Machine builders need operators to know from across a hall whether a machine is running or has stopped. They want a small two-colour tower signal light, green below and red above, with a sounder. An unlit window must not look lit in daylight. Crews near the machine want to turn the sound down by hand, without tools, and the setting must survive machine vibration. It works indoors, in dust but not under hoses.

It mounts in a 30 mm hole in panels 1 to 5 mm thick, or on a bracket threaded M30 x 1.5, or on a 1/2-14 straight-threaded pipe. It takes a standard M12 A-coded four-pin cordset (IEC 61076-2-101) from below, with one common and one wire per signal.

The maker is a medium-sized controls firm with circuit assembly, machining, moulding, presswork, printing, potting, plastics welding and a test room. It buys in castings, extrusions, springs, seals, connectors, fasteners and plating.

| Item | Target or limit |
|---|---|
| Volume | 50,000 a year |
| Factory cost | 12 euros |
| Diameter | 55 mm at most |
| Height above panel, any setting | 150 mm at most |
| Depth below panel's front face, without cordset | 35 mm at most |
| Mass, for thin sheet panels | 160 g at most |
| Each colour | 24 mm tall or more, seen from all sides |
| Supply | 18 to 30 V DC, either polarity, or 24 V AC |
| Current | 50 mA a colour, 30 mA sounder, at most |
| Tone | 2 to 3.5 kHz, 80 dB at 1 m |
| Turning down | by 10 dB or more |
| Surroundings | -20 to +50 °C, IP50 |
| Side load at the top | 100 N |
| Side load on cordset, 40 mm beyond the receptacle | 100 N |
| Mounting torque | 2 N m |

**Design reasoning**

**1. What the loads and limits ask**

Heights count from the shoulder that sits on the panel. The worst knock is 100 N at the top with the sounder fully open. The cordset pull acts far below the panel. I size the mounting for 2.25 N m, an eighth over the target. Three signals at my own ceilings of 45, 45 and 25 mA draw 115 mA, or 2.8 W at 24 V.

**2. The sounder sets the diameter**

A bare piezo disc is the cheapest sound source. A 27 mm disc usually rings above 3.5 kHz. A 35 mm disc rated at 2.8 kHz suits the tone. Around it go 0.8 mm of air, a neck out to 21.4 mm radius, a cap out to 25.6 mm and its stop ring out to 27.3 mm, so the tower is 54.6 mm across there and 50 mm below. A 41 mm disc would make it 60.6 mm, over the limit.

A ready-made panel buzzer with a shutter is some 50 mm long. On the deck at 101 mm it would reach about 151 mm, and it costs more than a disc.

**3. The connector goes up inside the stem**

The receptacle measures 24.3 mm from flange to tip. Fixed under the end of a 19 mm stem, it would reach 43 mm down. I seat its flange on a floor inside the stem, 3.5 mm below the shoulder, so the tip is at 27.8 mm. The pipe thread occupies the last 9 mm of the stem's bore, below the connector's nut.

The 19 mm stem holds a 5 mm panel, the 1.3 mm squeezed washer and the 10 mm nut, with 2.7 mm over.

**4. A plastic base, to save mass**

A die-cast zinc base would be stiffer. At about 19 cm³ it would add some 105 g, taking the tower from 133 to 238 g. ABS it is.

- Stem, at the thread root: 28 mm outside, 22.4 mm bore, section modulus 1,272 mm³. 100 N x 134 mm / 1,272 = 10.5 MPa.
- Clamping: 2.25 / (0.2 x 0.030) = 375 N, over 222 mm² = 1.7 MPa.

ABS yields near 40 MPa, but these sums leave out the notch at the thread root, creep under the clamp and heat, which must be worked out before release. The nut is 30% glass-filled nylon, 36 mm across flats, with a ribbed collar for fingers.

**5. White windows and coloured LEDs**

Tinted lenses glow in sunlight and need two mouldings. One frosted polycarbonate tube, 26.7 mm tall between its neighbours, serves both places and looks white when unlit.

Flat round boards would light mainly the ends of a window. Each colour therefore gets an upright board with LEDs on both faces. Eight green LEDs in series need about 24 V, too much for an 18 V supply, so I use two strings of four. Each board carries its own rectifier and current limiter; I estimate 32 mA, still to be tested. The LEDs and circuits are not in the model yet. The board narrows to 34 mm between its ears, which leaves nearly 5 mm for light to spread behind each edge.

One long board for both colours would save a connector. It would also cut the light barrier almost from side to side, and FR-4 carries light through its thickness. Two boards of one outline, joined by a four-way plug through the barrier, need only an 11.2 x 3.5 mm opening.

**6. Welded rings instead of rods or screws**

Tie rods would shade the windows. Screwed rings would need a seal at each of four joints. I weld the rings ultrasonically: a 3 mm deep step centres each joint and a key sets its angle. Each tube's tongue has a ridge 1 mm wide and 0.6 mm high. Its 0.30 mm² section melts to fill the 0.26 mm² gap under the tongue.

The lowest weld is a ring of 22 to 23.65 mm radius. 100 N x 110 mm x 23.65 / 61,700 mm⁴ = 4.2 MPa.

**7. Loudness by lifting a cap**

A potentiometer needs a shaft, a seal and wiring. The cap has to exist anyway, so it becomes the control. The disc hangs by its 23 mm nodal circle under a cup with an 8 mm chimney. A plug in the cap comes down over the chimney by 1.5 mm, leaving 0.3 mm all round. That gap is about 10 mm², against 33 mm² open between the chimney's bars. I estimate 12 dB of reduction, still to be tested.

One and a half turns at 2.3 mm pitch lift the cap 3.45 mm and clear the chimney. Six vents let the sound out. A 2 mm O-ring, squeezed 12% shut and about 10% open, holds the setting by friction. For full volume the plug comes out by its fin after half a turn.

With no stop outward, the cap would leave its O-ring past 1.5 turns, then its thread. A stop ring on the housing therefore reaches 0.6 mm over a brim on the cap and meets it after 3.45 mm of lift. The ring goes on over the cap from above, so nothing has to snap past it. It is cemented to a ledge, and a groove beside the ledge catches surplus cement before it reaches the cap.

I allow 5 N m for a strong hand and friction as low as 0.1, at the thread and the brim. The thread's slanting flanks make its 21 mm radius count as 21 / cos 30° = 24.2 mm; with the brim's 25.3 mm that is 0.050 m. The brim then lifts with 5 / (0.0023 / 2π + 0.1 x 0.050) = 930 N.

- Cement: 930 / 234 mm² = 4 MPa.
- Cap's threads: 930 / 43 mm² = 22 MPa.
- Ring's wall: 5.8 N/mm x 1.2 mm / 0.32 mm² in bending, and 4 MPa in tension, make 26 MPa. The sharp corner under the lip and a hot day come on top; the corner needs a radius and a sum of its own.

**8. Making**

| Piece | Process and what it asks |
|---|---|
| Base | ABS moulding; outer thread formed in slides, pipe thread chased, which spares an unscrewing core |
| Tubes | diffusing polycarbonate moulding; drafted bore |
| Band, cup, stop ring | straight-pull ABS mouldings; no undercuts |
| Sounder housing | ABS moulding; slides form neck thread, O-ring groove and the stop ring's ledge |
| Cap | straight-pull ABS moulding; blades through the vents form the thread |
| Plug | ABS moulding; slides form the lugs |
| Nut | nylon moulding; thread chased |
| Boards | FR-4, surface-mount and through-hole assembly |
| Washer, label | nitrile rubber and polyester, steel-rule die |

Bought: receptacle with leads, seal and nut; disc with leads; two friction O-rings; board plugs and sockets.

**9. Assembly, from the connector up**

1. Fit the receptacle and seal in the base and tighten the slotted nut.
2. Solder its leads to the green board; set the board in its slots with silicone.
3. Weld both tubes to the band while empty, lower them over the green board, and weld to the base.
4. Plug in the red board through the band; weld on the sounder housing.
5. Bond the disc to the cup and solder its leads to the sounder board. Plug that board in, then cement the cup into the neck.
6. Grease and fit the O-rings; screw on the cap; cement the stop ring to its ledge; lock in the plug.
7. Test, then add label, washer and nut.

**10. Check against the brief**

| Target | Verdict |
|---|---|
| 50,000 a year | to be tested: moulded, die-cut or bought pieces and automatic board assembly suit it, but final assembly is not timed |
| 12 euros | not costed; served by the bare disc, one tube and one board outline for both colours, welds instead of seals, and the cap as volume control |
| Diameter | met, 54.6 mm at the stop ring |
| Height | met, 132.7 mm open, 134 mm with the washer under the shoulder |
| Depth | met, 27.8 mm below the shoulder |
| Mass | to be weighed; 133 g without LEDs and circuits, which leaves 27 g for them |
| Colour height; all-round view | 26.7 mm, met; evenness, and whether an unlit window looks lit in daylight, to be tested |
| Supply and current | to be tested; designed for 45 mA a colour and 25 mA for the sounder |
| Tone, loudness, turning down | to be tested |
| Setting under vibration | to be tested: the stop ring keeps the cap within 1.5 turns, at 26 MPa under a strong hand, notch and heat not counted, but there only friction holds the setting |
| -20 to +50 °C | to be tested; I estimate 76 °C at the board guides in the hottest case, and ABS's stiffness and creep at that heat are still to be worked out |
| IP50 | to be tested |
| Side load at top | to be tested; stem 10.5 MPa and weld 4.2 MPa, but the stem's notch, the cap's short threads and the clamped joint are not worked out, and have to be first |
| Cordset load | to be tested; 100 N x 57.8 mm / 54.5 mm³ = 106 MPa in the brass shell, but the 3.5 mm ABS floor that holds it is weaker and needs its own sum, and more thickness if that fails |
| Mounting torque | to be tested; 1.7 MPa tension in the stem |
| Panel, bracket, pipe and cordset | threads met: M30 x 1.5, 1/2-14 and M12 A-coded; room for a cordset's nut inside the pipe to be tested |

Trade-offs I accept:

- The top has no drain, so the open sounder keeps the whole tower at IP50.
- The welded body cannot be repaired.
- The stop ring keeps the cap on for good, so the cap's O-ring cannot be replaced.

Two points about the light also stay open:

- The 0.5 mm gap round the socket in the barrier lets a little light across. If that makes a dark window look lit, the gap needs an opaque seal.
- A narrow dim line remains behind each board edge. If it hides the colour from there, the board's waist must be narrower.

design.py (build123d, millimetres) builds the pieces and their assembly, and ends with product, the parts list, where each made piece names the folder of its shop programs. Its other words: bodies: what moves as one, the first standing still; joins: how the copies of a body hold; joints: a tree, each at 0 in the pose drawn; after: joints that move first; holds_by: the pair that keeps a setting, or hand, or load; flexible: thin and springy; stops: copies that meet at the end of a range; cables: drawn only; order: each copy with the way it comes from, and how far; show: about six seconds of the product at work; stands: false if it is held, hung or bolted down; mounted: what a wall, door or bench holds; comes_out: pulls right out; in_place: wound, tied or threaded where it sits; yearly: how many are made in a year; spec: the ratings, loads, sizes and flows of such a product; turn: leaves its place by turning; lead: screwed in along its way.

FILE: design.py
"""Two-colour tower light with sounder. Pieces are built along z; heights count from the mounting shoulder."""
from math import radians, tan

from build123d import *


# Stack
body_r, wall = 25, 2
draft = 0.75  # each ring of the body narrows a little
base_h, window_h, pitch = 25.5, 26.7, 40.7
band_h = pitch - window_h
collar_h, cap_h = 9, 22.5
housing_z = base_h + pitch + window_h
cap_z = housing_z + collar_h

# Step joint for ultrasonic welding; a key in each step sets all rings in line
bore_r, lip_r, step_h, tongue_play = 22, 23.8, 3, 0.15
director_r, director_w, director_h, melt_h = 22.6, 1, 0.6, 0.16
step_key_r, step_key_w, step_key_h = 23.3, 3, 2
web_z = (band_h - wall) / 2

# Base
stem_d, stem_pitch, stem_l = 30, 1.5, 19  # M30 x 1.5
stem_major_d, stem_flank_d, stem_root_d = 29.85, 28.9, 28  # ISO 965, 6g
waist_r, waist_h, heel_r = 22.6, 15.5, 3.5
pipe_d, pipe_core_d, pipe_pitch, pipe_l = 21.35, 19.2, 25.4 / 14, 9  # 1/2-14 NPSM, its root open for NPT pipe
floor_z, flange_z, shoulder_t, well_r, room_r = -7, -3.5, 3.5, 11.2, 20.3

nut_flats, nut_corners, nut_h = 36, 40.6, 10
nut_minor_d, nut_flank_d, nut_root_d = 28.6, 29.2, 30.15  # ISO 965, 6H
rib_count, rib_tip_r, rib_root_r, rib_h = 78, 19.7, 19.2, 5
pocket_d, pocket_r, pocket_h = 2.4, 17.6, 7
washer_d, washer_t, washer_squeeze = 39, 1.5, 0.2
nut_z = washer_squeeze - washer_t
stem_thread_z = nut_z + 0.3  # where the groove ends
label_z, label_h, label_t = 3.8, 11, 0.1
label_wrap = 330  # the ends lie at the back

# Connector: a rear-mount receptacle with leads, M12 x 1, A-coded, four pins, IEC 61076-2-101
m12_d, m12_pitch, tip_z, tip_d, tip_h = 12, 1, -27.8, 10.5, 1.3
shroud_d, shroud_depth, key_w, key_r = 8.3, 10, 1.4, 3
pin_d, pin_l, pin_circle, pin_tail, lead_d = 1, 7.2, 5, 2, 1.2
shell_bore, flange_flats, flange_h, m12_play = 9.3, 17, 3, 0.1
ring_nut_d, ring_nut_h, ring_slot_w, ring_slot_h = 16, 3, 2, 1.2
shell_z = tip_z + tip_h
insert_l = flange_z + flange_h - tip_z
pin_places = [Vector(pin_circle / 2, 0).rotate(Axis.Z, 45 - 90 * n) for n in range(4)]  # pins 4, 1, 2, 3

# O-rings; the cap's is squeezed only an eighth, so that fingers turn the cap
cord, gland_h, gland_w, lead_in = 1.5, 1.2, 2, 0.3
cap_cord, cap_gland_h = 2, 1.75

# Sounder housing and cap
notch_count, notch_w, notch_h, notch_r, notch_foot_r, cap_top_r, tooth_h = 18, 4.7, 6.5, 23.3, 24, 24.3, 0.7
neck_d, neck_flank_d, neck_root_d, neck_pitch = 42.8, 41.9, 40.9, 2.3
neck_h, neck_bore_r, rebate_r, thread_z = 14.5, 18.2, 19.2, 7.9
thread_overrun = 60  # degrees: the neck's thread runs on, so that the shoulder stops the cap
groove_z, groove_d, groove_w = 4.8, 40, 2.6
skirt_r = groove_d / 2 + cap_gland_h
dish_z, dish_r = 20.8, 13.5
vent_count, vent_angle, vent_r, thread_play = 6, 30, 18.7, 0.25  # a length of the cap's thread lies under each vent
vent_draft = 3  # where the mould's blades shut on its core
vents = [(angle, thread_z + neck_pitch * angle / 360) for angle in range(15, 360, 360 // vent_count)]  # start, height of the thread there
cap_turns = 1.5  # from muffled to loud: 3.5 of lift

# Stop ring: goes on over the cap, stands on a ledge of the housing and holds the cap's brim
brim_r, brim_h, cap_side_r = 25.6, 1.5, 24.8
stop_r, stop_bore_r, stop_lip_r, stop_lip_h, stop_foot_h = 27.3, 25.9, 25, 1.5, 4
stop_rib_r, catch_r, catch_h = 25.8, 24.5, 2.5  # a rib centres the ring; the groove below it catches surplus cement

# Centre plug
plug_r, head_r, head_h, plug_l = 7.5, 10.5, 1.5, 5.7
ledge_h, plug_play, lug_play = 1.8, 0.2, 0.3
plug_gland_r = plug_r + gland_h
lug_h = plug_l - gland_w - ledge_h - lug_play
lugs = ((0, 6), (120, 4), (240, 4))  # angle, width: the wide one lets the plug out in one place only
tab_w, tab_r, plug_lift = 8, 13.3, 15
fin_l, fin_t, fin_h = 19, 2, 5
plug_z = cap_z + dish_z

# Boards, their guides and their 2.54 mm connectors
board_t, board_w, board_waist, ear_h = 1.6, 42.6, 34, 4
stack_play, board_play = 0.5, 0.2
board_l = pitch - wall - stack_play
board_z = base_h - web_z
guide_x, guide_w, guide_t, funnel_w, funnel_h = 16, 10, 1.2, 7.6, 3
grid, post, post_l, tail, tail_back, socket_l, hole_d = 2.54, 0.64, 6, 3, 1.5, 8.5, 1
row = [(1.5 - n) * grid for n in range(4)]
row_y = -(board_t + grid) / 2
header_y, socket_y = grid + tail_back, pitch - stack_play - socket_l - tail_back

# Sounder: the diaphragm hangs by its nodal circle; cavity, chimney and cap are tuned to it together
disc_d, disc_t, ceramic_d, ceramic_t, node_d = 35, 0.3, 25, 0.2, 23
cavity_h, sound_d, chimney_r, chimney_h, bar_w = 3, 8, 5.25, 2.1, 1.2
cup_play, gate_flat, sounder_key_r, sounder_key_h = 0.1, 0.5, 16.5, 9
piezo_pads = [(n * grid, 12) for n in (1, 0, -1)]  # main electrode, brass, feedback
sounder_z = board_z + 2 * pitch + grid
cup_z = cap_z + neck_h - wall
disc_z = cup_z - cavity_h - disc_t
loop_r, loop_z, loop_step = 7, disc_z - 2.2, 0.8  # the leads' slack, which lets the cup lie aside while the board goes in

STANDING, HANGING = (Align.CENTER, Align.CENTER, Align.MIN), (Align.CENTER, Align.CENTER, Align.MAX)


def lean(height):
    """What the draft takes off a face over this height."""
    return height * tan(radians(draft))


def half_section(*corners):
    """A profile to revolve about z, from corners (r, z) or (r, z, fillet)."""
    with BuildSketch(Plane.XZ) as profile:
        Polygon(*[corner[:2] for corner in corners], align=None)
        for r, z, radius in (corner for corner in corners if len(corner) == 3):
            fillet(profile.vertices().sort_by_distance((r, z))[0], radius)
    return profile.sketch


def weld_step(rim, way):
    """Corners of the step that takes a segment's tongue, from the rim to the web; way: 1 if it opens upward."""
    seat = rim - way * step_h
    return [(lip_r + lean(step_h), rim), (lip_r, seat), (bore_r, seat), (bore_r - lean(web_z - step_h), rim - way * web_z, 0.5)]


def step_key(seat, way):
    """Lies in the keyway of a segment's tongue."""
    with BuildPart() as key:
        with BuildSketch(Plane.XY.offset(seat)), Locations((0, lip_r)):
            Rectangle(step_key_w, 2 * (lip_r - step_key_r))
        extrude(amount=way * step_key_h)
    return key.part


def board_guides(floor, way, depth=0):
    """Two ribs whose funnels lead a light board into its slots, and two pads that centre it; their roots lie depth behind the floor."""
    slot = board_t + board_play
    with BuildPart() as guides:
        with BuildSketch(Plane.XY.offset(web_z)), GridLocations(2 * guide_x, 0, 2, 1):
            Rectangle(guide_t, guide_w)
        extrude(amount=-web_z - depth, taper=-0.5)
        with BuildSketch(Plane.YZ):
            Polygon((0, 0), (slot / 2, 0), (slot / 2, web_z - funnel_h), (funnel_w / 2, web_z), (0, web_z), align=None)
            mirror(about=Plane.YZ)
        extrude(amount=body_r, both=True, mode=Mode.SUBTRACT)
        with BuildSketch():
            Rectangle(2 * lip_r, wall)
            Rectangle(board_w + 2 * board_play, wall, mode=Mode.SUBTRACT)
        extrude(amount=web_z - step_h)
    return Pos(0, 0, floor) * Rot(90 - 90 * way, 0, 0) * guides.part


def thread_turn(tip_d, flank_d, foot_d, lead, angle=360):
    """One turn of a right-handed 60 degree ridge or groove, from +x at z = 0; it is half a lead wide at flank_d."""
    tip, foot = (lead / 4 + way * abs(d - flank_d) / 2 * tan(radians(30)) for way, d in ((-1, tip_d), (1, foot_d)))
    with BuildPart() as turn:
        add(half_section((tip_d / 2, -tip), (tip_d / 2, tip), (foot_d / 2, foot), (foot_d / 2, -foot)))
        sweep(path=Edge.make_helix(lead, lead * angle / 360, flank_d / 2), is_frenet=True)
    return turn.part


def thread_groove(root_d, flank_d, mouth_d, lead, start, turns):
    turn = thread_turn(root_d, flank_d, mouth_d, lead)
    return [Pos(0, 0, start + n * lead) * turn for n in range(turns)]


def socket_window():
    """The opening in a web for the socket of the board below."""
    with BuildSketch(Plane.XY.offset(web_z)) as window:
        with Locations((0, row_y)):
            RectangleRounded(4 * grid + 2 * stack_play, grid + 2 * stack_play, 0.4)
    return window.sketch


def make_base():
    pipe_end, core_r, stem_r, hole_r = pipe_l - stem_l, pipe_core_d / 2, stem_major_d / 2, m12_d / 2 + m12_play
    stem = [(pipe_d / 2, -stem_l), (stem_r - 0.6, -stem_l), (stem_r, 0.6 - stem_l), (stem_r, 0)]
    outside = [(waist_r - lean(waist_h), 0, heel_r), (waist_r, waist_h, 1.5),
               (body_r - lean(base_h - waist_h - 1), waist_h + 1, 1.5), (body_r, base_h)]
    room = [(room_r, board_z), (room_r - lean(board_z - shoulder_t), shoulder_t, 1.5),
            (well_r + lean(shoulder_t - flange_z), shoulder_t, 1), (well_r, flange_z, 0.5), (hole_r, flange_z), (hole_r, floor_z)]
    pipe_bore = [(core_r - lean(floor_z + stem_l), floor_z), (core_r - lean(pipe_l), pipe_end), (pipe_d / 2, pipe_end)]
    with BuildPart() as base:
        revolve(half_section(*stem, *outside, *weld_step(base_h, 1), *room, *pipe_bore), Axis.Z)
        add([board_guides(board_z, 1, board_z - shoulder_t), step_key(base_h - step_h, 1)])
        with BuildSketch(Plane.XY.offset(board_z)), GridLocations(guide_x + bore_r, 0, 2, 1):  # ties from the guides to the wall
            Rectangle(bore_r - guide_x, guide_t)
        extrude(amount=shoulder_t - board_z, taper=-0.5)
        with BuildSketch(Plane.XY.offset(flange_z)):  # two ribs on each flat of the connector's flange
            with PolarLocations(flange_flats / 2 + m12_play, 6, start_angle=30), GridLocations(0, 6, 1, 2):
                Rectangle(3, guide_t, align=(Align.MIN, Align.CENTER))
        extrude(amount=flange_h)
        turns = int(stem_l / stem_pitch) + 1
        add(thread_groove(stem_root_d, stem_flank_d, stem_d, stem_pitch, stem_thread_z - turns * stem_pitch, turns), mode=Mode.SUBTRACT)
    return base.part


def make_nut(threaded=True):
    """The bearing face is at z = 0, the nut below it."""
    with BuildPart() as nut:
        with BuildSketch():
            RegularPolygon(nut_flats / 2, 6, major_radius=False)
            RegularPolygon(nut_corners / 2, 6, major_radius=False, rotation=30, mode=Mode.INTERSECT)
        extrude(amount=-nut_h, taper=draft)
        revolve(half_section((nut_flats / 2 - 0.5, -nut_h), (body_r, -nut_h), (body_r, 2 - nut_h)), Axis.Z, mode=Mode.SUBTRACT)
        with BuildSketch():  # ribbed collar
            turn = 360 / rib_count
            flanks = ((0.15, rib_root_r), (0.38, rib_tip_r), (0.62, rib_tip_r), (0.85, rib_root_r))
            Polygon(*[Vector(r, 0).rotate(Axis.Z, (n + share) * turn) for n in range(rib_count) for share, r in flanks], align=None)
        extrude(amount=-rib_h, taper=draft)
        revolve(half_section(
            (0, 0), (nut_root_d / 2 + lead_in, 0), (nut_minor_d / 2, -1), (nut_minor_d / 2, 1 - nut_h),
            (nut_root_d / 2 + lead_in, -nut_h), (0, -nut_h)), Axis.Z, mode=Mode.SUBTRACT)
        with BuildSketch():  # cored corners
            with PolarLocations(pocket_r, 6):
                Circle(pocket_d / 2)
        extrude(amount=-pocket_h, taper=draft, mode=Mode.SUBTRACT)
        if threaded:
            turns = int(nut_h / stem_pitch) + 2
            start = stem_thread_z - nut_z + stem_pitch * (0.5 - turns)
            add(thread_groove(nut_root_d, nut_flank_d, nut_minor_d - 0.2, stem_pitch, start, turns), mode=Mode.SUBTRACT)
    return nut.part


def make_washer():
    with BuildPart() as washer:
        with BuildSketch():
            Circle(washer_d / 2)
            Circle(stem_d / 2, mode=Mode.SUBTRACT)
        extrude(amount=washer_t)
    return washer.part


def make_label():
    with BuildPart() as label:
        revolve(half_section((waist_r, 0), (waist_r + label_t, 0), (waist_r + label_t, label_h), (waist_r, label_h)), Axis.Z, label_wrap)
    return label.part


def make_segment():
    """A frosted tube with a tongue at each end. Each carries an energy director, which melts into the step's seat and fills the gap."""
    tongue_r, tongue_h = lip_r - tongue_play, step_h - melt_h
    low, high = -tongue_h, window_h + tongue_h
    director = [(director_r - director_w / 2, 0), (director_r, director_h), (director_r + director_w / 2, 0)]
    with BuildPart() as segment:
        revolve(half_section(
            (bore_r, low), *[(r, low - h) for r, h in director], (tongue_r, low), (tongue_r, 0), (body_r, 0),
            (body_r - lean(window_h), window_h), (tongue_r, window_h), (tongue_r, high),
            *[(r, high + h) for r, h in director[::-1]], (bore_r - lean(high - low), high)), Axis.Z)
        with Locations((0, body_r, -step_h / 2), (0, body_r, window_h + step_h / 2)):  # keyways
            Box(step_key_w + 2 * tongue_play, 2 * (body_r - step_key_r + tongue_play), step_h, mode=Mode.SUBTRACT)
    return segment.part


def make_band():
    """Joins two segments; its web keeps the colours apart."""
    with BuildPart() as band:
        revolve(half_section(
            (0, web_z), *weld_step(0, -1)[::-1], (body_r, 0),
            (body_r - lean(band_h), band_h), *weld_step(band_h, 1), (0, web_z + wall)), Axis.Z)
        add([board_guides(web_z, -1), board_guides(web_z + wall, 1), step_key(step_h, -1), step_key(band_h - step_h, 1)])
        extrude(socket_window(), wall, mode=Mode.SUBTRACT)
    return band.part


def make_housing():
    top, deck, groove, neck_r = collar_h + neck_h, web_z + wall, collar_h + groove_z, neck_d / 2
    ledge, flare, edge = collar_h - stop_foot_h, stop_r - body_r, 0.7
    with BuildPart() as housing:
        revolve(half_section(
            (0, web_z), *weld_step(0, -1)[::-1], (body_r, 0), (body_r, ledge - edge - flare),
            (stop_r, ledge - edge), (stop_r, ledge), (catch_r, ledge), (catch_r, ledge + catch_h),
            (stop_rib_r, ledge + catch_h), (stop_rib_r, collar_h, 0.3), (neck_r, collar_h),
            (neck_r, groove - groove_w / 2), (groove_d / 2, groove - groove_w / 2, 0.3),
            (groove_d / 2, groove + groove_w / 2, 0.3), (neck_r, groove + groove_w / 2),
            (neck_r, top - 0.6), (neck_r - 0.6, top), (rebate_r, top), (rebate_r, top - wall),
            (neck_bore_r + lean(top - wall - deck), top - wall), (neck_bore_r, deck, 0.8), (0, deck)), Axis.Z)
        add([board_guides(web_z, -1), step_key(step_h, -1)])
        with BuildSketch(Plane.XY.offset(deck)):  # seats for the sounder board
            with PolarLocations(neck_bore_r - 1, 6):
                Rectangle(4, guide_t)
        extrude(amount=grid)
        with BuildSketch(Plane.XY.offset(deck)), Locations((0, sounder_key_r)):  # its key, which it meets before its pins enter
            Rectangle(guide_t + 2 * lean(sounder_key_h), rebate_r - sounder_key_r, align=(Align.CENTER, Align.MIN))
        extrude(amount=sounder_key_h, taper=0.5)
        extrude(socket_window(), wall, mode=Mode.SUBTRACT)
        turns = int((neck_h - thread_z) / neck_pitch) + 2
        start = collar_h + thread_z - neck_pitch * thread_overrun / 360
        with Locations(Rot(0, 0, -thread_overrun)):
            add(thread_groove(neck_root_d, neck_flank_d, neck_d + 0.2, neck_pitch, start, turns), mode=Mode.SUBTRACT)
    return housing.part


def vent_shaft(angle, z):
    """The room from a length of the cap's thread up through the roof."""
    wall_r = skirt_r + 0.05
    with BuildPart() as shaft:
        with BuildSketch(Plane.XY.offset(z)):
            Circle(wall_r + 1)
            Circle(vent_r, mode=Mode.SUBTRACT)
            Polygon((0, 0), *[Vector(body_r, 0).rotate(Axis.Z, angle + turn) for turn in (0, vent_angle)], align=None, mode=Mode.INTERSECT)
        extrude(amount=cap_h - z, taper=-vent_draft)
        revolve(half_section((0, z), (wall_r, z), (wall_r + lean(cap_h - z), cap_h), (0, cap_h)), Axis.Z, mode=Mode.INTERSECT)
    return shaft.part


def make_cap():
    ledge_r, hub_z, rim_z = plug_r + plug_play, dish_z - gland_w - ledge_h, cap_h - tooth_h
    outside = [(brim_r, 0), (brim_r, brim_h), (cap_side_r, brim_h), (cap_top_r, cap_h, 0.5), (skirt_r + 0.6, cap_h), (skirt_r + 0.5, rim_z), (dish_r, dish_z)]
    hub = [(plug_gland_r + lead_in, dish_z), (plug_gland_r, dish_z - lead_in), (plug_gland_r, dish_z - gland_w),
           (ledge_r, dish_z - gland_w), (ledge_r, hub_z), (plug_gland_r + wall, hub_z)]
    inside = [(plug_gland_r + wall, dish_z - wall), (skirt_r - lean(dish_z - wall - groove_z), dish_z - wall, 0.5),
              (skirt_r + lean(groove_z), 0.8), (skirt_r + 2 * lead_in, 0)]
    ridge = thread_turn(neck_root_d + 2 * thread_play, neck_flank_d + 2 * thread_play, 2 * skirt_r + 0.4, neck_pitch, vent_angle - 2)
    with BuildPart() as cap:
        revolve(half_section(*outside, *hub, *inside), Axis.Z)
        with BuildSketch(Plane.XY.offset(cap_h - notch_h)):  # grip notches; their floors slope in toward the top
            with PolarLocations(skirt_r, notch_count):
                Rectangle(body_r - skirt_r, notch_w, align=(Align.MIN, Align.CENTER))
        notches = extrude(amount=notch_h + 1, taper=-2, mode=Mode.PRIVATE)
        floors = revolve(half_section((0, 0), (notch_foot_r, 0), (notch_foot_r, cap_h - notch_h), (notch_r, rim_z), (0, rim_z)), Axis.Z, mode=Mode.PRIVATE)
        add(notches - floors, mode=Mode.SUBTRACT)
        add([vent_shaft(angle, z) for angle, z in vents], mode=Mode.SUBTRACT)
        add([Pos(0, 0, z) * Rot(0, 0, angle + 1) * ridge for angle, z in vents])
        with BuildSketch(Plane.XY.offset(hub_z)):  # keyways for the plug
            for angle, width in lugs:
                Rectangle(head_r, width + 2 * plug_play, rotation=angle + 180, align=(Align.MIN, Align.CENTER))
            Circle(plug_gland_r, mode=Mode.INTERSECT)
        extrude(amount=ledge_h, mode=Mode.SUBTRACT)
        with BuildSketch(Plane.XY.offset(dish_z)):  # the ends of this rib stop the plug's half turn
            with Locations((tab_w / 2, 0)):
                Rectangle(tab_r, 2 * tab_r, align=(Align.MIN, Align.CENTER))
            Circle(tab_r, mode=Mode.INTERSECT)
            Circle(head_r + plug_play + 0.1, mode=Mode.SUBTRACT)
        extrude(amount=head_h)
    return cap.part


def make_stop_ring():
    """The foot is at z = 0. The lip meets the cap's brim after cap_turns."""
    lip_z = stop_foot_h + brim_h + neck_pitch * cap_turns
    top = lip_z + stop_lip_h
    with BuildPart() as ring:
        revolve(half_section(
            (stop_bore_r, 0), (stop_r, 0), (stop_r - lean(top), top, 0.5), (stop_lip_r, top),
            (stop_lip_r, lip_z), (stop_bore_r - lean(lip_z), lip_z)), Axis.Z)
    return ring.part


def make_plug():
    """The head's underside is at z = 0. The hollow below comes down over the sounder's chimney."""
    with BuildPart() as plug:
        with BuildSketch(Plane.XY.offset(-plug_l)):
            for angle, width in lugs:
                Rectangle(head_r, width, rotation=angle, align=(Align.MIN, Align.CENTER))
            Circle(plug_gland_r - plug_play, mode=Mode.INTERSECT)
            Circle(plug_r - wall / 2, mode=Mode.SUBTRACT)
        extrude(amount=lug_h)
        revolve(half_section(
            (0, 0), (plug_r - wall, 0, 1), (plug_r - wall + lean(plug_l), -plug_l), (plug_r, -plug_l), (plug_r, 0),
            (head_r, 0), (head_r, head_h, 0.5), (0, head_h)), Axis.Z)
        with BuildSketch():  # stop tab
            Rectangle(tab_w, tab_r, align=(Align.CENTER, Align.MIN))
            Circle(tab_r, mode=Mode.INTERSECT)
        extrude(amount=head_h)
        with BuildSketch(Plane.XY.offset(head_h)):  # a fin to turn and lift it by
            SlotOverall(fin_l, fin_t, rotation=90)
        extrude(amount=fin_h, taper=draft)
        fillet(plug.faces().sort_by(Axis.Z)[-1].edges(), 0.4)
    return plug.part


def make_cup():
    """Closes the neck; its rim bears at z = 0. The chimney keeps drips out of the cavity, the bars over it tools."""
    top, node_r, outer_r = wall + chimney_h, node_d / 2, rebate_r - cup_play
    with BuildPart() as cup:
        revolve(half_section(
            (sound_d / 2 + lean(top), 0), (node_r - 0.7, 0, 0.4), (node_r - 0.5, -cavity_h), (node_r + 0.5, -cavity_h), (node_r + 0.7, 0, 0.4),
            (outer_r, 0), (outer_r, wall), (chimney_r + lean(chimney_h), wall, 0.3), (chimney_r, top, 0.4), (sound_d / 2, top)), Axis.Z)
        with BuildSketch(Plane.XY.offset(top)), PolarLocations(0, 2, angular_range=180):
            Rectangle(sound_d + bar_w, bar_w)
        extrude(amount=-bar_w)
        split(bisect_by=Plane.ZX.offset(outer_r - gate_flat), keep=Keep.BOTTOM)  # a flat keeps the gate's vestige off the rebate
    return cup.part


def make_diaphragm():
    with BuildPart() as diaphragm:
        Cylinder(disc_d / 2, disc_t, align=STANDING)
        Cylinder(ceramic_d / 2, ceramic_t, align=HANGING)
    return diaphragm.part

def make_light_board():
    """The foot is at y = 0. The waist keeps the board's shadow off the window."""
    with BuildPart() as board:
        with BuildSketch():
            with Locations((0, board_l / 2)):
                outline = Rectangle(board_w, board_l)
                chamfer(outline.vertices(), 1)
                with GridLocations(board_w, 0, 2, 1):
                    RectangleRounded(board_w - board_waist, board_l - 2 * ear_h, 1, mode=Mode.SUBTRACT)
            with Locations(*[(x, y) for x in row for y in (header_y, socket_y)]):
                Circle(hole_d / 2, mode=Mode.SUBTRACT)
        extrude(amount=board_t)
    return board.part


def make_sounder_board():
    with BuildPart() as board:
        with BuildSketch():
            Circle(neck_bore_r - board_play)
            with Locations((0, neck_bore_r)):
                SlotOverall(2 * (neck_bore_r - sounder_key_r + 1), guide_t + 2 * board_play, rotation=90, mode=Mode.SUBTRACT)
            with Locations(*[(x, row_y) for x in row], *piezo_pads):
                Circle(hole_d / 2, mode=Mode.SUBTRACT)
        extrude(amount=board_t)
    return board.part


def square_pin(start, end, bent):
    """Runs along z; if bent, it turns into an upright board at its end."""
    with BuildPart() as pin:
        with Locations((0, 0, (start + end) / 2)):
            Box(post, post, abs(end - start))
        if bent:
            with Locations((0, -post / 2, end)):
                Box(post, (grid + post) / 2 + tail, post, align=(Align.CENTER, Align.MIN, Align.CENTER))
    return pin.part


def make_header_pin(bent):
    return square_pin(-post_l, header_y if bent else grid + tail, bent)


def make_header_bar():
    """The mating face is at z = 0."""
    with BuildPart() as bar:
        Box(4 * grid, grid, grid, align=STANDING)
        with GridLocations(grid, 0, 4, 1):
            add(make_header_pin(False), mode=Mode.SUBTRACT)
    return bar.part


def make_socket_contact():
    """A fork that grips the header's pin."""
    with BuildPart() as contact:
        with Locations((0, 0, -socket_l)):
            Box(2 * post, post, post_l, align=STANDING)
        add(square_pin(-socket_l, -socket_l - tail_back, True))
        add(make_header_pin(False), mode=Mode.SUBTRACT)
    return contact.part


def make_socket_strip():
    """The mouth is at z = 0."""
    with BuildPart() as strip:
        Box(4 * grid, grid, socket_l, align=HANGING)
        with GridLocations(grid, 0, 4, 1):
            add([make_socket_contact(), make_header_pin(False)], mode=Mode.SUBTRACT)
    return strip.part

def make_shell():
    """The threaded end is at z = 0; the seal lies in the face of the flange."""
    face = flange_z - shell_z
    with BuildPart() as shell:
        with BuildSketch(Plane.XY.offset(face)):
            RegularPolygon(flange_flats / 2, 6, major_radius=False)
        extrude(amount=flange_h)
        with Locations((0, 0, face)):
            Cylinder(m12_d / 2 + gland_w, gland_h, align=STANDING, mode=Mode.SUBTRACT)
        Cylinder(m12_d / 2, face + flange_h, align=STANDING)
        chamfer(shell.faces().sort_by(Axis.Z)[0].edges(), 0.6)
        Hole(shell_bore / 2)
    return shell.part


def make_insert():
    """The mouth is at z = 0."""
    with BuildPart() as insert:
        revolve(half_section(
            (shroud_d / 2, 0), (tip_d / 2, 0, 0.3), (tip_d / 2, tip_h), (shell_bore / 2, tip_h),
            (shell_bore / 2, insert_l), (0, insert_l), (0, shroud_depth), (shroud_d / 2, shroud_depth)), Axis.Z)
        with BuildSketch(Plane.XY.offset(shroud_depth)):  # A-coding key, between pins 1 and 2
            with Locations((0, -key_r)):
                Rectangle(key_w, shroud_d / 2 + 0.2 - key_r, align=(Align.CENTER, Align.MAX))
        extrude(amount=tip_h - shroud_depth)
        with Locations(*pin_places):
            Hole(pin_d / 2)
    return insert.part


def make_pin():
    """The tip is at z = 0; a lead leaves the tail."""
    with BuildPart() as pin:
        Cylinder(pin_d / 2, pin_l + insert_l - shroud_depth + pin_tail, align=STANDING)
        fillet(pin.faces().sort_by(Axis.Z)[0].edges(), 0.4)
    return pin.part


def make_ring_nut():
    """The bearing face is at z = 0."""
    inner, outer = m12_d / 2, ring_nut_d / 2
    with BuildPart() as nut:
        revolve(half_section(
            (inner + 0.2, 0), (outer, 0), (outer, ring_nut_h - 0.3), (outer - 0.3, ring_nut_h),
            (inner + 0.2, ring_nut_h), (inner, ring_nut_h - 0.2), (inner, 0.2)), Axis.Z)
        with Locations((0, 0, ring_nut_h)):
            Box(ring_nut_d + 1, ring_slot_w, ring_slot_h, align=HANGING, mode=Mode.SUBTRACT)
    return nut.part


def make_o_ring(bore, section=cord):
    with BuildPart() as ring:
        Torus((bore + section) / 2, section / 2)
    return ring.part


lying = Pos(0, 0, stop_r) * Rot(-90, 0, 0)


def at(z, x=0, y=0):
    return lying * Pos(x, y, z)


if __name__ == "__main__":
    segment, light_board, pin = make_segment(), make_light_board(), make_pin()
    plugs = [at(board_z + n * pitch, y=row_y) for n in (1, 2)]
    upright = Pos(0, board_t / 2, 0) * Rot(90, 0, 0)
    assembly = Compound(children=[
        at(0) * make_base(),  # Base-1
        at(-washer_t) * make_washer(),  # Panel washer-1
        at(nut_z) * make_nut(),  # Mounting nut-1
        at(label_z) * Rot(0, 0, 270 - label_wrap / 2) * make_label(),  # Label-1
        at(shell_z) * make_shell(),  # Connector shell-1
        at(tip_z) * make_insert(),  # Connector insert-1
        *[at(tip_z + shroud_depth - pin_l, p.X, p.Y) * pin for p in pin_places],  # Contact pin
        at(flange_z + gland_h / 2) * make_o_ring(m12_d),  # Connector seal-1
        at(floor_z) * Rot(180, 0, 0) * make_ring_nut(),  # Connector nut-1
        *[at(base_h + n * pitch) * segment for n in range(2)],  # Light segment
        at(base_h + window_h) * make_band(),  # Band-1
        at(board_z) * upright * light_board,  # Green board-1
        at(board_z + pitch) * upright * light_board,  # Red board-1
        *[place * Pos(0, 0, -stack_play) * make_socket_strip() for place in plugs],  # Board socket
        *[place * Pos(x, 0, -stack_play) * make_socket_contact() for place in plugs for x in row],  # Socket contact
        plugs[0] * make_header_bar(),  # Angled header-1
        *[plugs[0] * Pos(x, 0) * make_header_pin(bent=True) for x in row],  # Angled header pin
        plugs[1] * make_header_bar(),  # Straight header-1
        *[plugs[1] * Pos(x, 0) * make_header_pin(bent=False) for x in row],  # Straight header pin
        at(housing_z) * make_housing(),  # Sounder housing-1
        at(sounder_z) * make_sounder_board(),  # Sounder board-1
        at(disc_z) * make_diaphragm(),  # Piezo diaphragm-1
        at(cup_z) * make_cup(),  # Resonator cup-1
        at(cap_z + groove_z) * make_o_ring(groove_d, cap_cord),  # Cap O-ring-1
        at(cap_z) * make_cap(),  # Cap-1
        at(cap_z - stop_foot_h) * make_stop_ring(),  # Stop ring-1
        at(plug_z) * make_plug(),  # Centre plug-1
        at(plug_z - gland_w / 2) * make_o_ring(2 * plug_r),  # Plug O-ring-1
    ])


def point(z, x=0, y=0):
    return list(at(z, x, y).position)


def thread(male, d, lead, start, end):
    return {"male": male, "d": d, "pitch": lead, "from": [0, 0, start], "to": [0, 0, end]}


def put(*copies, way=(0, 1, 0), travel=50):
    return {"put": list(copies), "from": list(way), "travel": travel}


def four(name, first=1):
    return [f"{name}-{first + n}" for n in range(4)]


def populated(board, way):
    """A board with its connectors soldered on, as a group."""
    steps = [put(bar, *pins, way=way, travel=10) for bar, pins, host in connectors if host == board]
    return {"group": board.removesuffix("-1"), "steps": [{"put": [board]}, *steps]}


up, down, front, back = [0, 1, 0], [0, -1, 0], [0, 0, 1], [0, 0, -1]
black = {"material": "ABS", "finish": "black plastic"}
nitrile = {"material": "rubber NBR", "finish": "black rubber"}
soft = "50 Shore A, greased with silicone"
insulator = {"material": "PBT-GF30", "finish": "black plastic", "grams": 0.1}
contacts = {"material": "phosphor bronze", "finish": "gold", "grams": 0.05}
receptacle = "M12 receptacle, male, A-coded, 4 pins, rear mount, with seal and leads, 250 V, 4 A"
socket = "board-to-board socket, 4 ways at 2.54 mm, right angle, 3 A"
angled, straight = (f"board-to-board header, 4 ways at 2.54 mm, {form}, 3 A" for form in ("right angle", "upright"))
connectors = [
    ("Board socket-1", four("Socket contact"), "Green board-1"), ("Board socket-2", four("Socket contact", 5), "Red board-1"),
    ("Angled header-1", four("Angled header pin"), "Red board-1"), ("Straight header-1", four("Straight header pin"), "Sounder board-1")]

product = {
    "name": "Two-colour tower light with sounder",
    "yearly": 50000,
    "pieces": {
        "Base": {"folder": "base", **black, "threads": [thread(False, pipe_d, pipe_pitch, -stem_l, pipe_l - stem_l)]},
        "Panel washer": {"folder": "washer", **nitrile},  # 40 Shore A
        "Mounting nut": {"folder": "nut", "material": "PA6-GF30", "finish": "#2e2b30 plastic"},
        "Label": {"folder": "label", "material": "PET", "finish": "gloss black plastic", "flexible": True},
        "Connector shell": {"bought": receptacle, "material": "brass", "finish": "nickel", "grams": 12,
                            "threads": [thread(True, m12_d, m12_pitch, 0, flange_z - shell_z)]},
        "Connector insert": {"bought": receptacle, "material": "PA66", "finish": "#3c3840 plastic", "grams": 1.6},
        "Contact pin": {"bought": receptacle, "material": "brass", "finish": "gold", "grams": 0.2},
        "Connector seal": {"bought": f"ORING {m12_d}x{cord}", **nitrile},
        "Connector nut": {"bought": "slotted round panel nut M12x1, 16 wide, 3 thick, brass", "material": "brass", "finish": "nickel",
                          "grams": 2.4, "threads": [thread(False, m12_d, m12_pitch, 0, ring_nut_h)]},
        "Light segment": {"folder": "segment", "material": "PC", "finish": "frosted white plastic"},  # a diffusing grade
        "Band": {"folder": "band", **black},
        "Green board": {"folder": "green_board", "material": "FR4"},
        "Red board": {"folder": "red_board", "material": "FR4"},
        "Board socket": {"bought": socket, **insulator},
        "Socket contact": {"bought": socket, **contacts},
        "Angled header": {"bought": angled, **insulator},
        "Angled header pin": {"bought": angled, **contacts},
        "Straight header": {"bought": straight, **insulator},
        "Straight header pin": {"bought": straight, **contacts},
        "Sounder housing": {"folder": "housing", **black},
        "Sounder board": {"folder": "sounder_board", "material": "FR4"},
        "Piezo diaphragm": {"bought": "piezo diaphragm 35 mm with feedback electrode, 2.8 kHz, 30 V p-p, three 50 mm leads",
                            "material": "brass", "finish": "brass", "grams": 3.3},
        "Resonator cup": {"folder": "cup", **black},
        "Cap O-ring": {"bought": f"O-ring {groove_d}x{cap_cord}, {soft}", **nitrile},
        "Cap": {"folder": "cap", **black},
        "Stop ring": {"folder": "stop_ring", **black},
        "Centre plug": {"folder": "plug", **black},
        "Plug O-ring": {"bought": f"O-ring {2 * plug_r:g}x{cord}, {soft}", **nitrile},
    },
    "bodies": {"tower": ["Base-1"], "nut": ["Mounting nut-1"], "cap": ["Cap-1"], "plug ring": ["Plug O-ring-1"], "plug": ["Centre plug-1"]},
    "joins": [
        # Ultrasonic welds; the horn bears near each seam: on the band's web, and on the shoulders of base and housing
        ["Light segment-1", "Base-1", "weld"], ["Band-1", "Light segment-1", "weld"],
        ["Light segment-2", "Band-1", "weld"], ["Sounder housing-1", "Light segment-2", "weld"],
        ["Connector insert-1", "Connector shell-1", "press"], *[[pin, "Connector insert-1", "press"] for pin in four("Contact pin")],
        *[[pin, bar, "press"] for bar, pins, board in connectors for pin in pins],
        *[[pin, board, "solder"] for bar, pins, board in connectors for pin in pins],
        # Neutral silicone in the slots, on the seats and all round the nodal ring
        ["Green board-1", "Base-1", "glue"], ["Green board-1", "Band-1", "glue"],
        ["Red board-1", "Band-1", "glue"], ["Red board-1", "Sounder housing-1", "glue"],
        ["Sounder board-1", "Sounder housing-1", "glue"], ["Piezo diaphragm-1", "Resonator cup-1", "glue"],
        ["Resonator cup-1", "Sounder housing-1", "glue"],  # solvent cement, all round the rebate
        ["Stop ring-1", "Sounder housing-1", "glue"],  # solvent cement, all round the ledge
        ["Label-1", "Base-1", "glue"],
    ],
    "joints": [
        # The stop ring ends the cap's way at cap_turns, before it leaves its O-ring
        {"name": "volume", "type": "screw", "on": "tower", "moves": "cap", "at": point(cap_z), "axis": up, "pitch": neck_pitch,
         "range": [0, 360 * cap_turns], "holds_by": ["Cap O-ring-1", "Cap-1"]},
        # Lift and lock are one bayonet, and the O-ring may slip on either face
        {"name": "lift", "type": "slide", "on": "cap", "moves": "plug ring", "at": point(plug_z), "axis": up,
         "range": [0, plug_lift], "after": {"lock": 180}, "comes_out": True, "holds_by": ["Plug O-ring-1", "Cap-1"]},
        {"name": "lock", "type": "hinge", "on": "plug ring", "moves": "plug", "at": point(plug_z), "axis": up,
         "range": [0, 180], "holds_by": ["Plug O-ring-1", "Centre plug-1"]},
        {"name": "clamp", "type": "screw", "on": "tower", "moves": "nut", "at": point(0), "axis": up, "pitch": stem_pitch,
         "range": [-360 * 12, 0], "comes_out": True, "holds_by": ["Panel washer-1", "Mounting nut-1"]},
    ],
    "stops": [
        {"joint": "volume", "at": 0, "between": ["Cap-1", "Sounder housing-1"]},
        {"joint": "volume", "at": 360 * cap_turns, "between": ["Cap-1", "Stop ring-1"]},
        *[{"joint": "lock", "at": angle, "between": ["Centre plug-1", "Cap-1"]} for angle in (0, 180)],
    ],
    "cables": [
        *[{"d": lead_d, "finish": f"{colour} plastic", "through": [
            ["tower", point(tip_z + insert_l + pin_tail, p.X, p.Y), up], ["tower", point(board_z - 12, p.X, p.Y), up],
            ["tower", point(board_z - 4, 2 * x, -9), front], ["tower", point(board_z, 2 * x, -14), up],
            ["tower", point(board_z + header_y, x, -board_t / 2), back]]}
          for colour, p, x in zip(("black", "brown", "white", "blue"), pin_places, row)],
        *[{"d": 0.8, "finish": f"{colour} plastic", "through": [
            ["tower", point(sounder_z + board_t, x, y), up], ["tower", point(level, x - loop_r), front],
            ["tower", point(level, x, -loop_r), [1, 0, 0]], ["tower", point(level, x + loop_r), back], ["tower", point(z, 2 * x, r), up]]}
          for colour, (x, y), level, r, z in zip(
              ("red", "black", "blue"), piezo_pads, (loop_z + loop_step, loop_z, loop_z - loop_step),
              (9, 13.5, 9), (disc_z - ceramic_t, disc_z, disc_z - ceramic_t))],
    ],
    "order": [
        {"put": ["Base-1"]},
        {"group": "connector", "steps": [
            {"put": ["Connector shell-1", "Connector insert-1", *four("Contact pin")]}, put("Connector seal-1", way=down)]},
        put("@connector", travel=60), put("Connector nut-1", way=down),
        populated("Green board-1", front), put("@Green board"),
        {"group": "windows", "steps": [{"put": ["Band-1"]}, put("Light segment-2"), put("Light segment-1", way=down)]},  # welded empty
        put("@windows"), populated("Red board-1", front), put("@Red board"), put("Sounder housing-1"),
        populated("Sounder board-1", down), put("@Sounder board"),
        {"group": "sounder", "steps": [{"put": ["Resonator cup-1"]}, put("Piezo diaphragm-1", way=down)]},
        put("@sounder"), put("Cap O-ring-1"), {**put("Cap-1", travel=neck_h + 3), "lead": neck_pitch, "at": point(0)},
        put("Stop ring-1"),
        {"group": "stopper", "steps": [{"put": ["Centre plug-1"]}, put("Plug O-ring-1", way=down, travel=10)]},
        {**put("@stopper", travel=plug_lift), "turn": {"at": point(plug_z), "axis": up, "angle": 180}},
        {"put": ["Label-1"], "in_place": "wound"}, put("Panel washer-1", way=down),
        {**put("Mounting nut-1", way=down, travel=stem_l), "lead": stem_pitch, "at": point(0)},
    ],
    "show": [
        {"light": True, "seconds": 1.5},  # green, red and the sounder each have a wire of their own
        {"move": {"volume": 360 * cap_turns}, "seconds": 2},
        {"move": {"lock": 180}, "seconds": 1}, {"move": {"lift": plug_lift}, "seconds": 1.5},
    ],
    "stands": False,
    "mounted": ["Base-1"],
    "spec": {"size": [54.6, 157, 54.6], "grams": 133, "volts": 24, "watts": 2.8, "ip": 50,  # 18 to 30 V DC or 24 V AC, fused outside
             "mates": [["Base-1", "M30x1.5"], ["Connector shell-1", "M12x1"]],  # and 1/2-14 NPSM in the stem
             "loads": [{"joint": "clamp", "newton_metres": 2.25}, {"on": "Cap-1", "newtons": 100, "way": [1, 0, 0]},
                       {"on": "Connector shell-1", "newtons": 100, "way": [1, 0, 0], "at": point(tip_z - 40)}]},  # on the cordset's plug
}
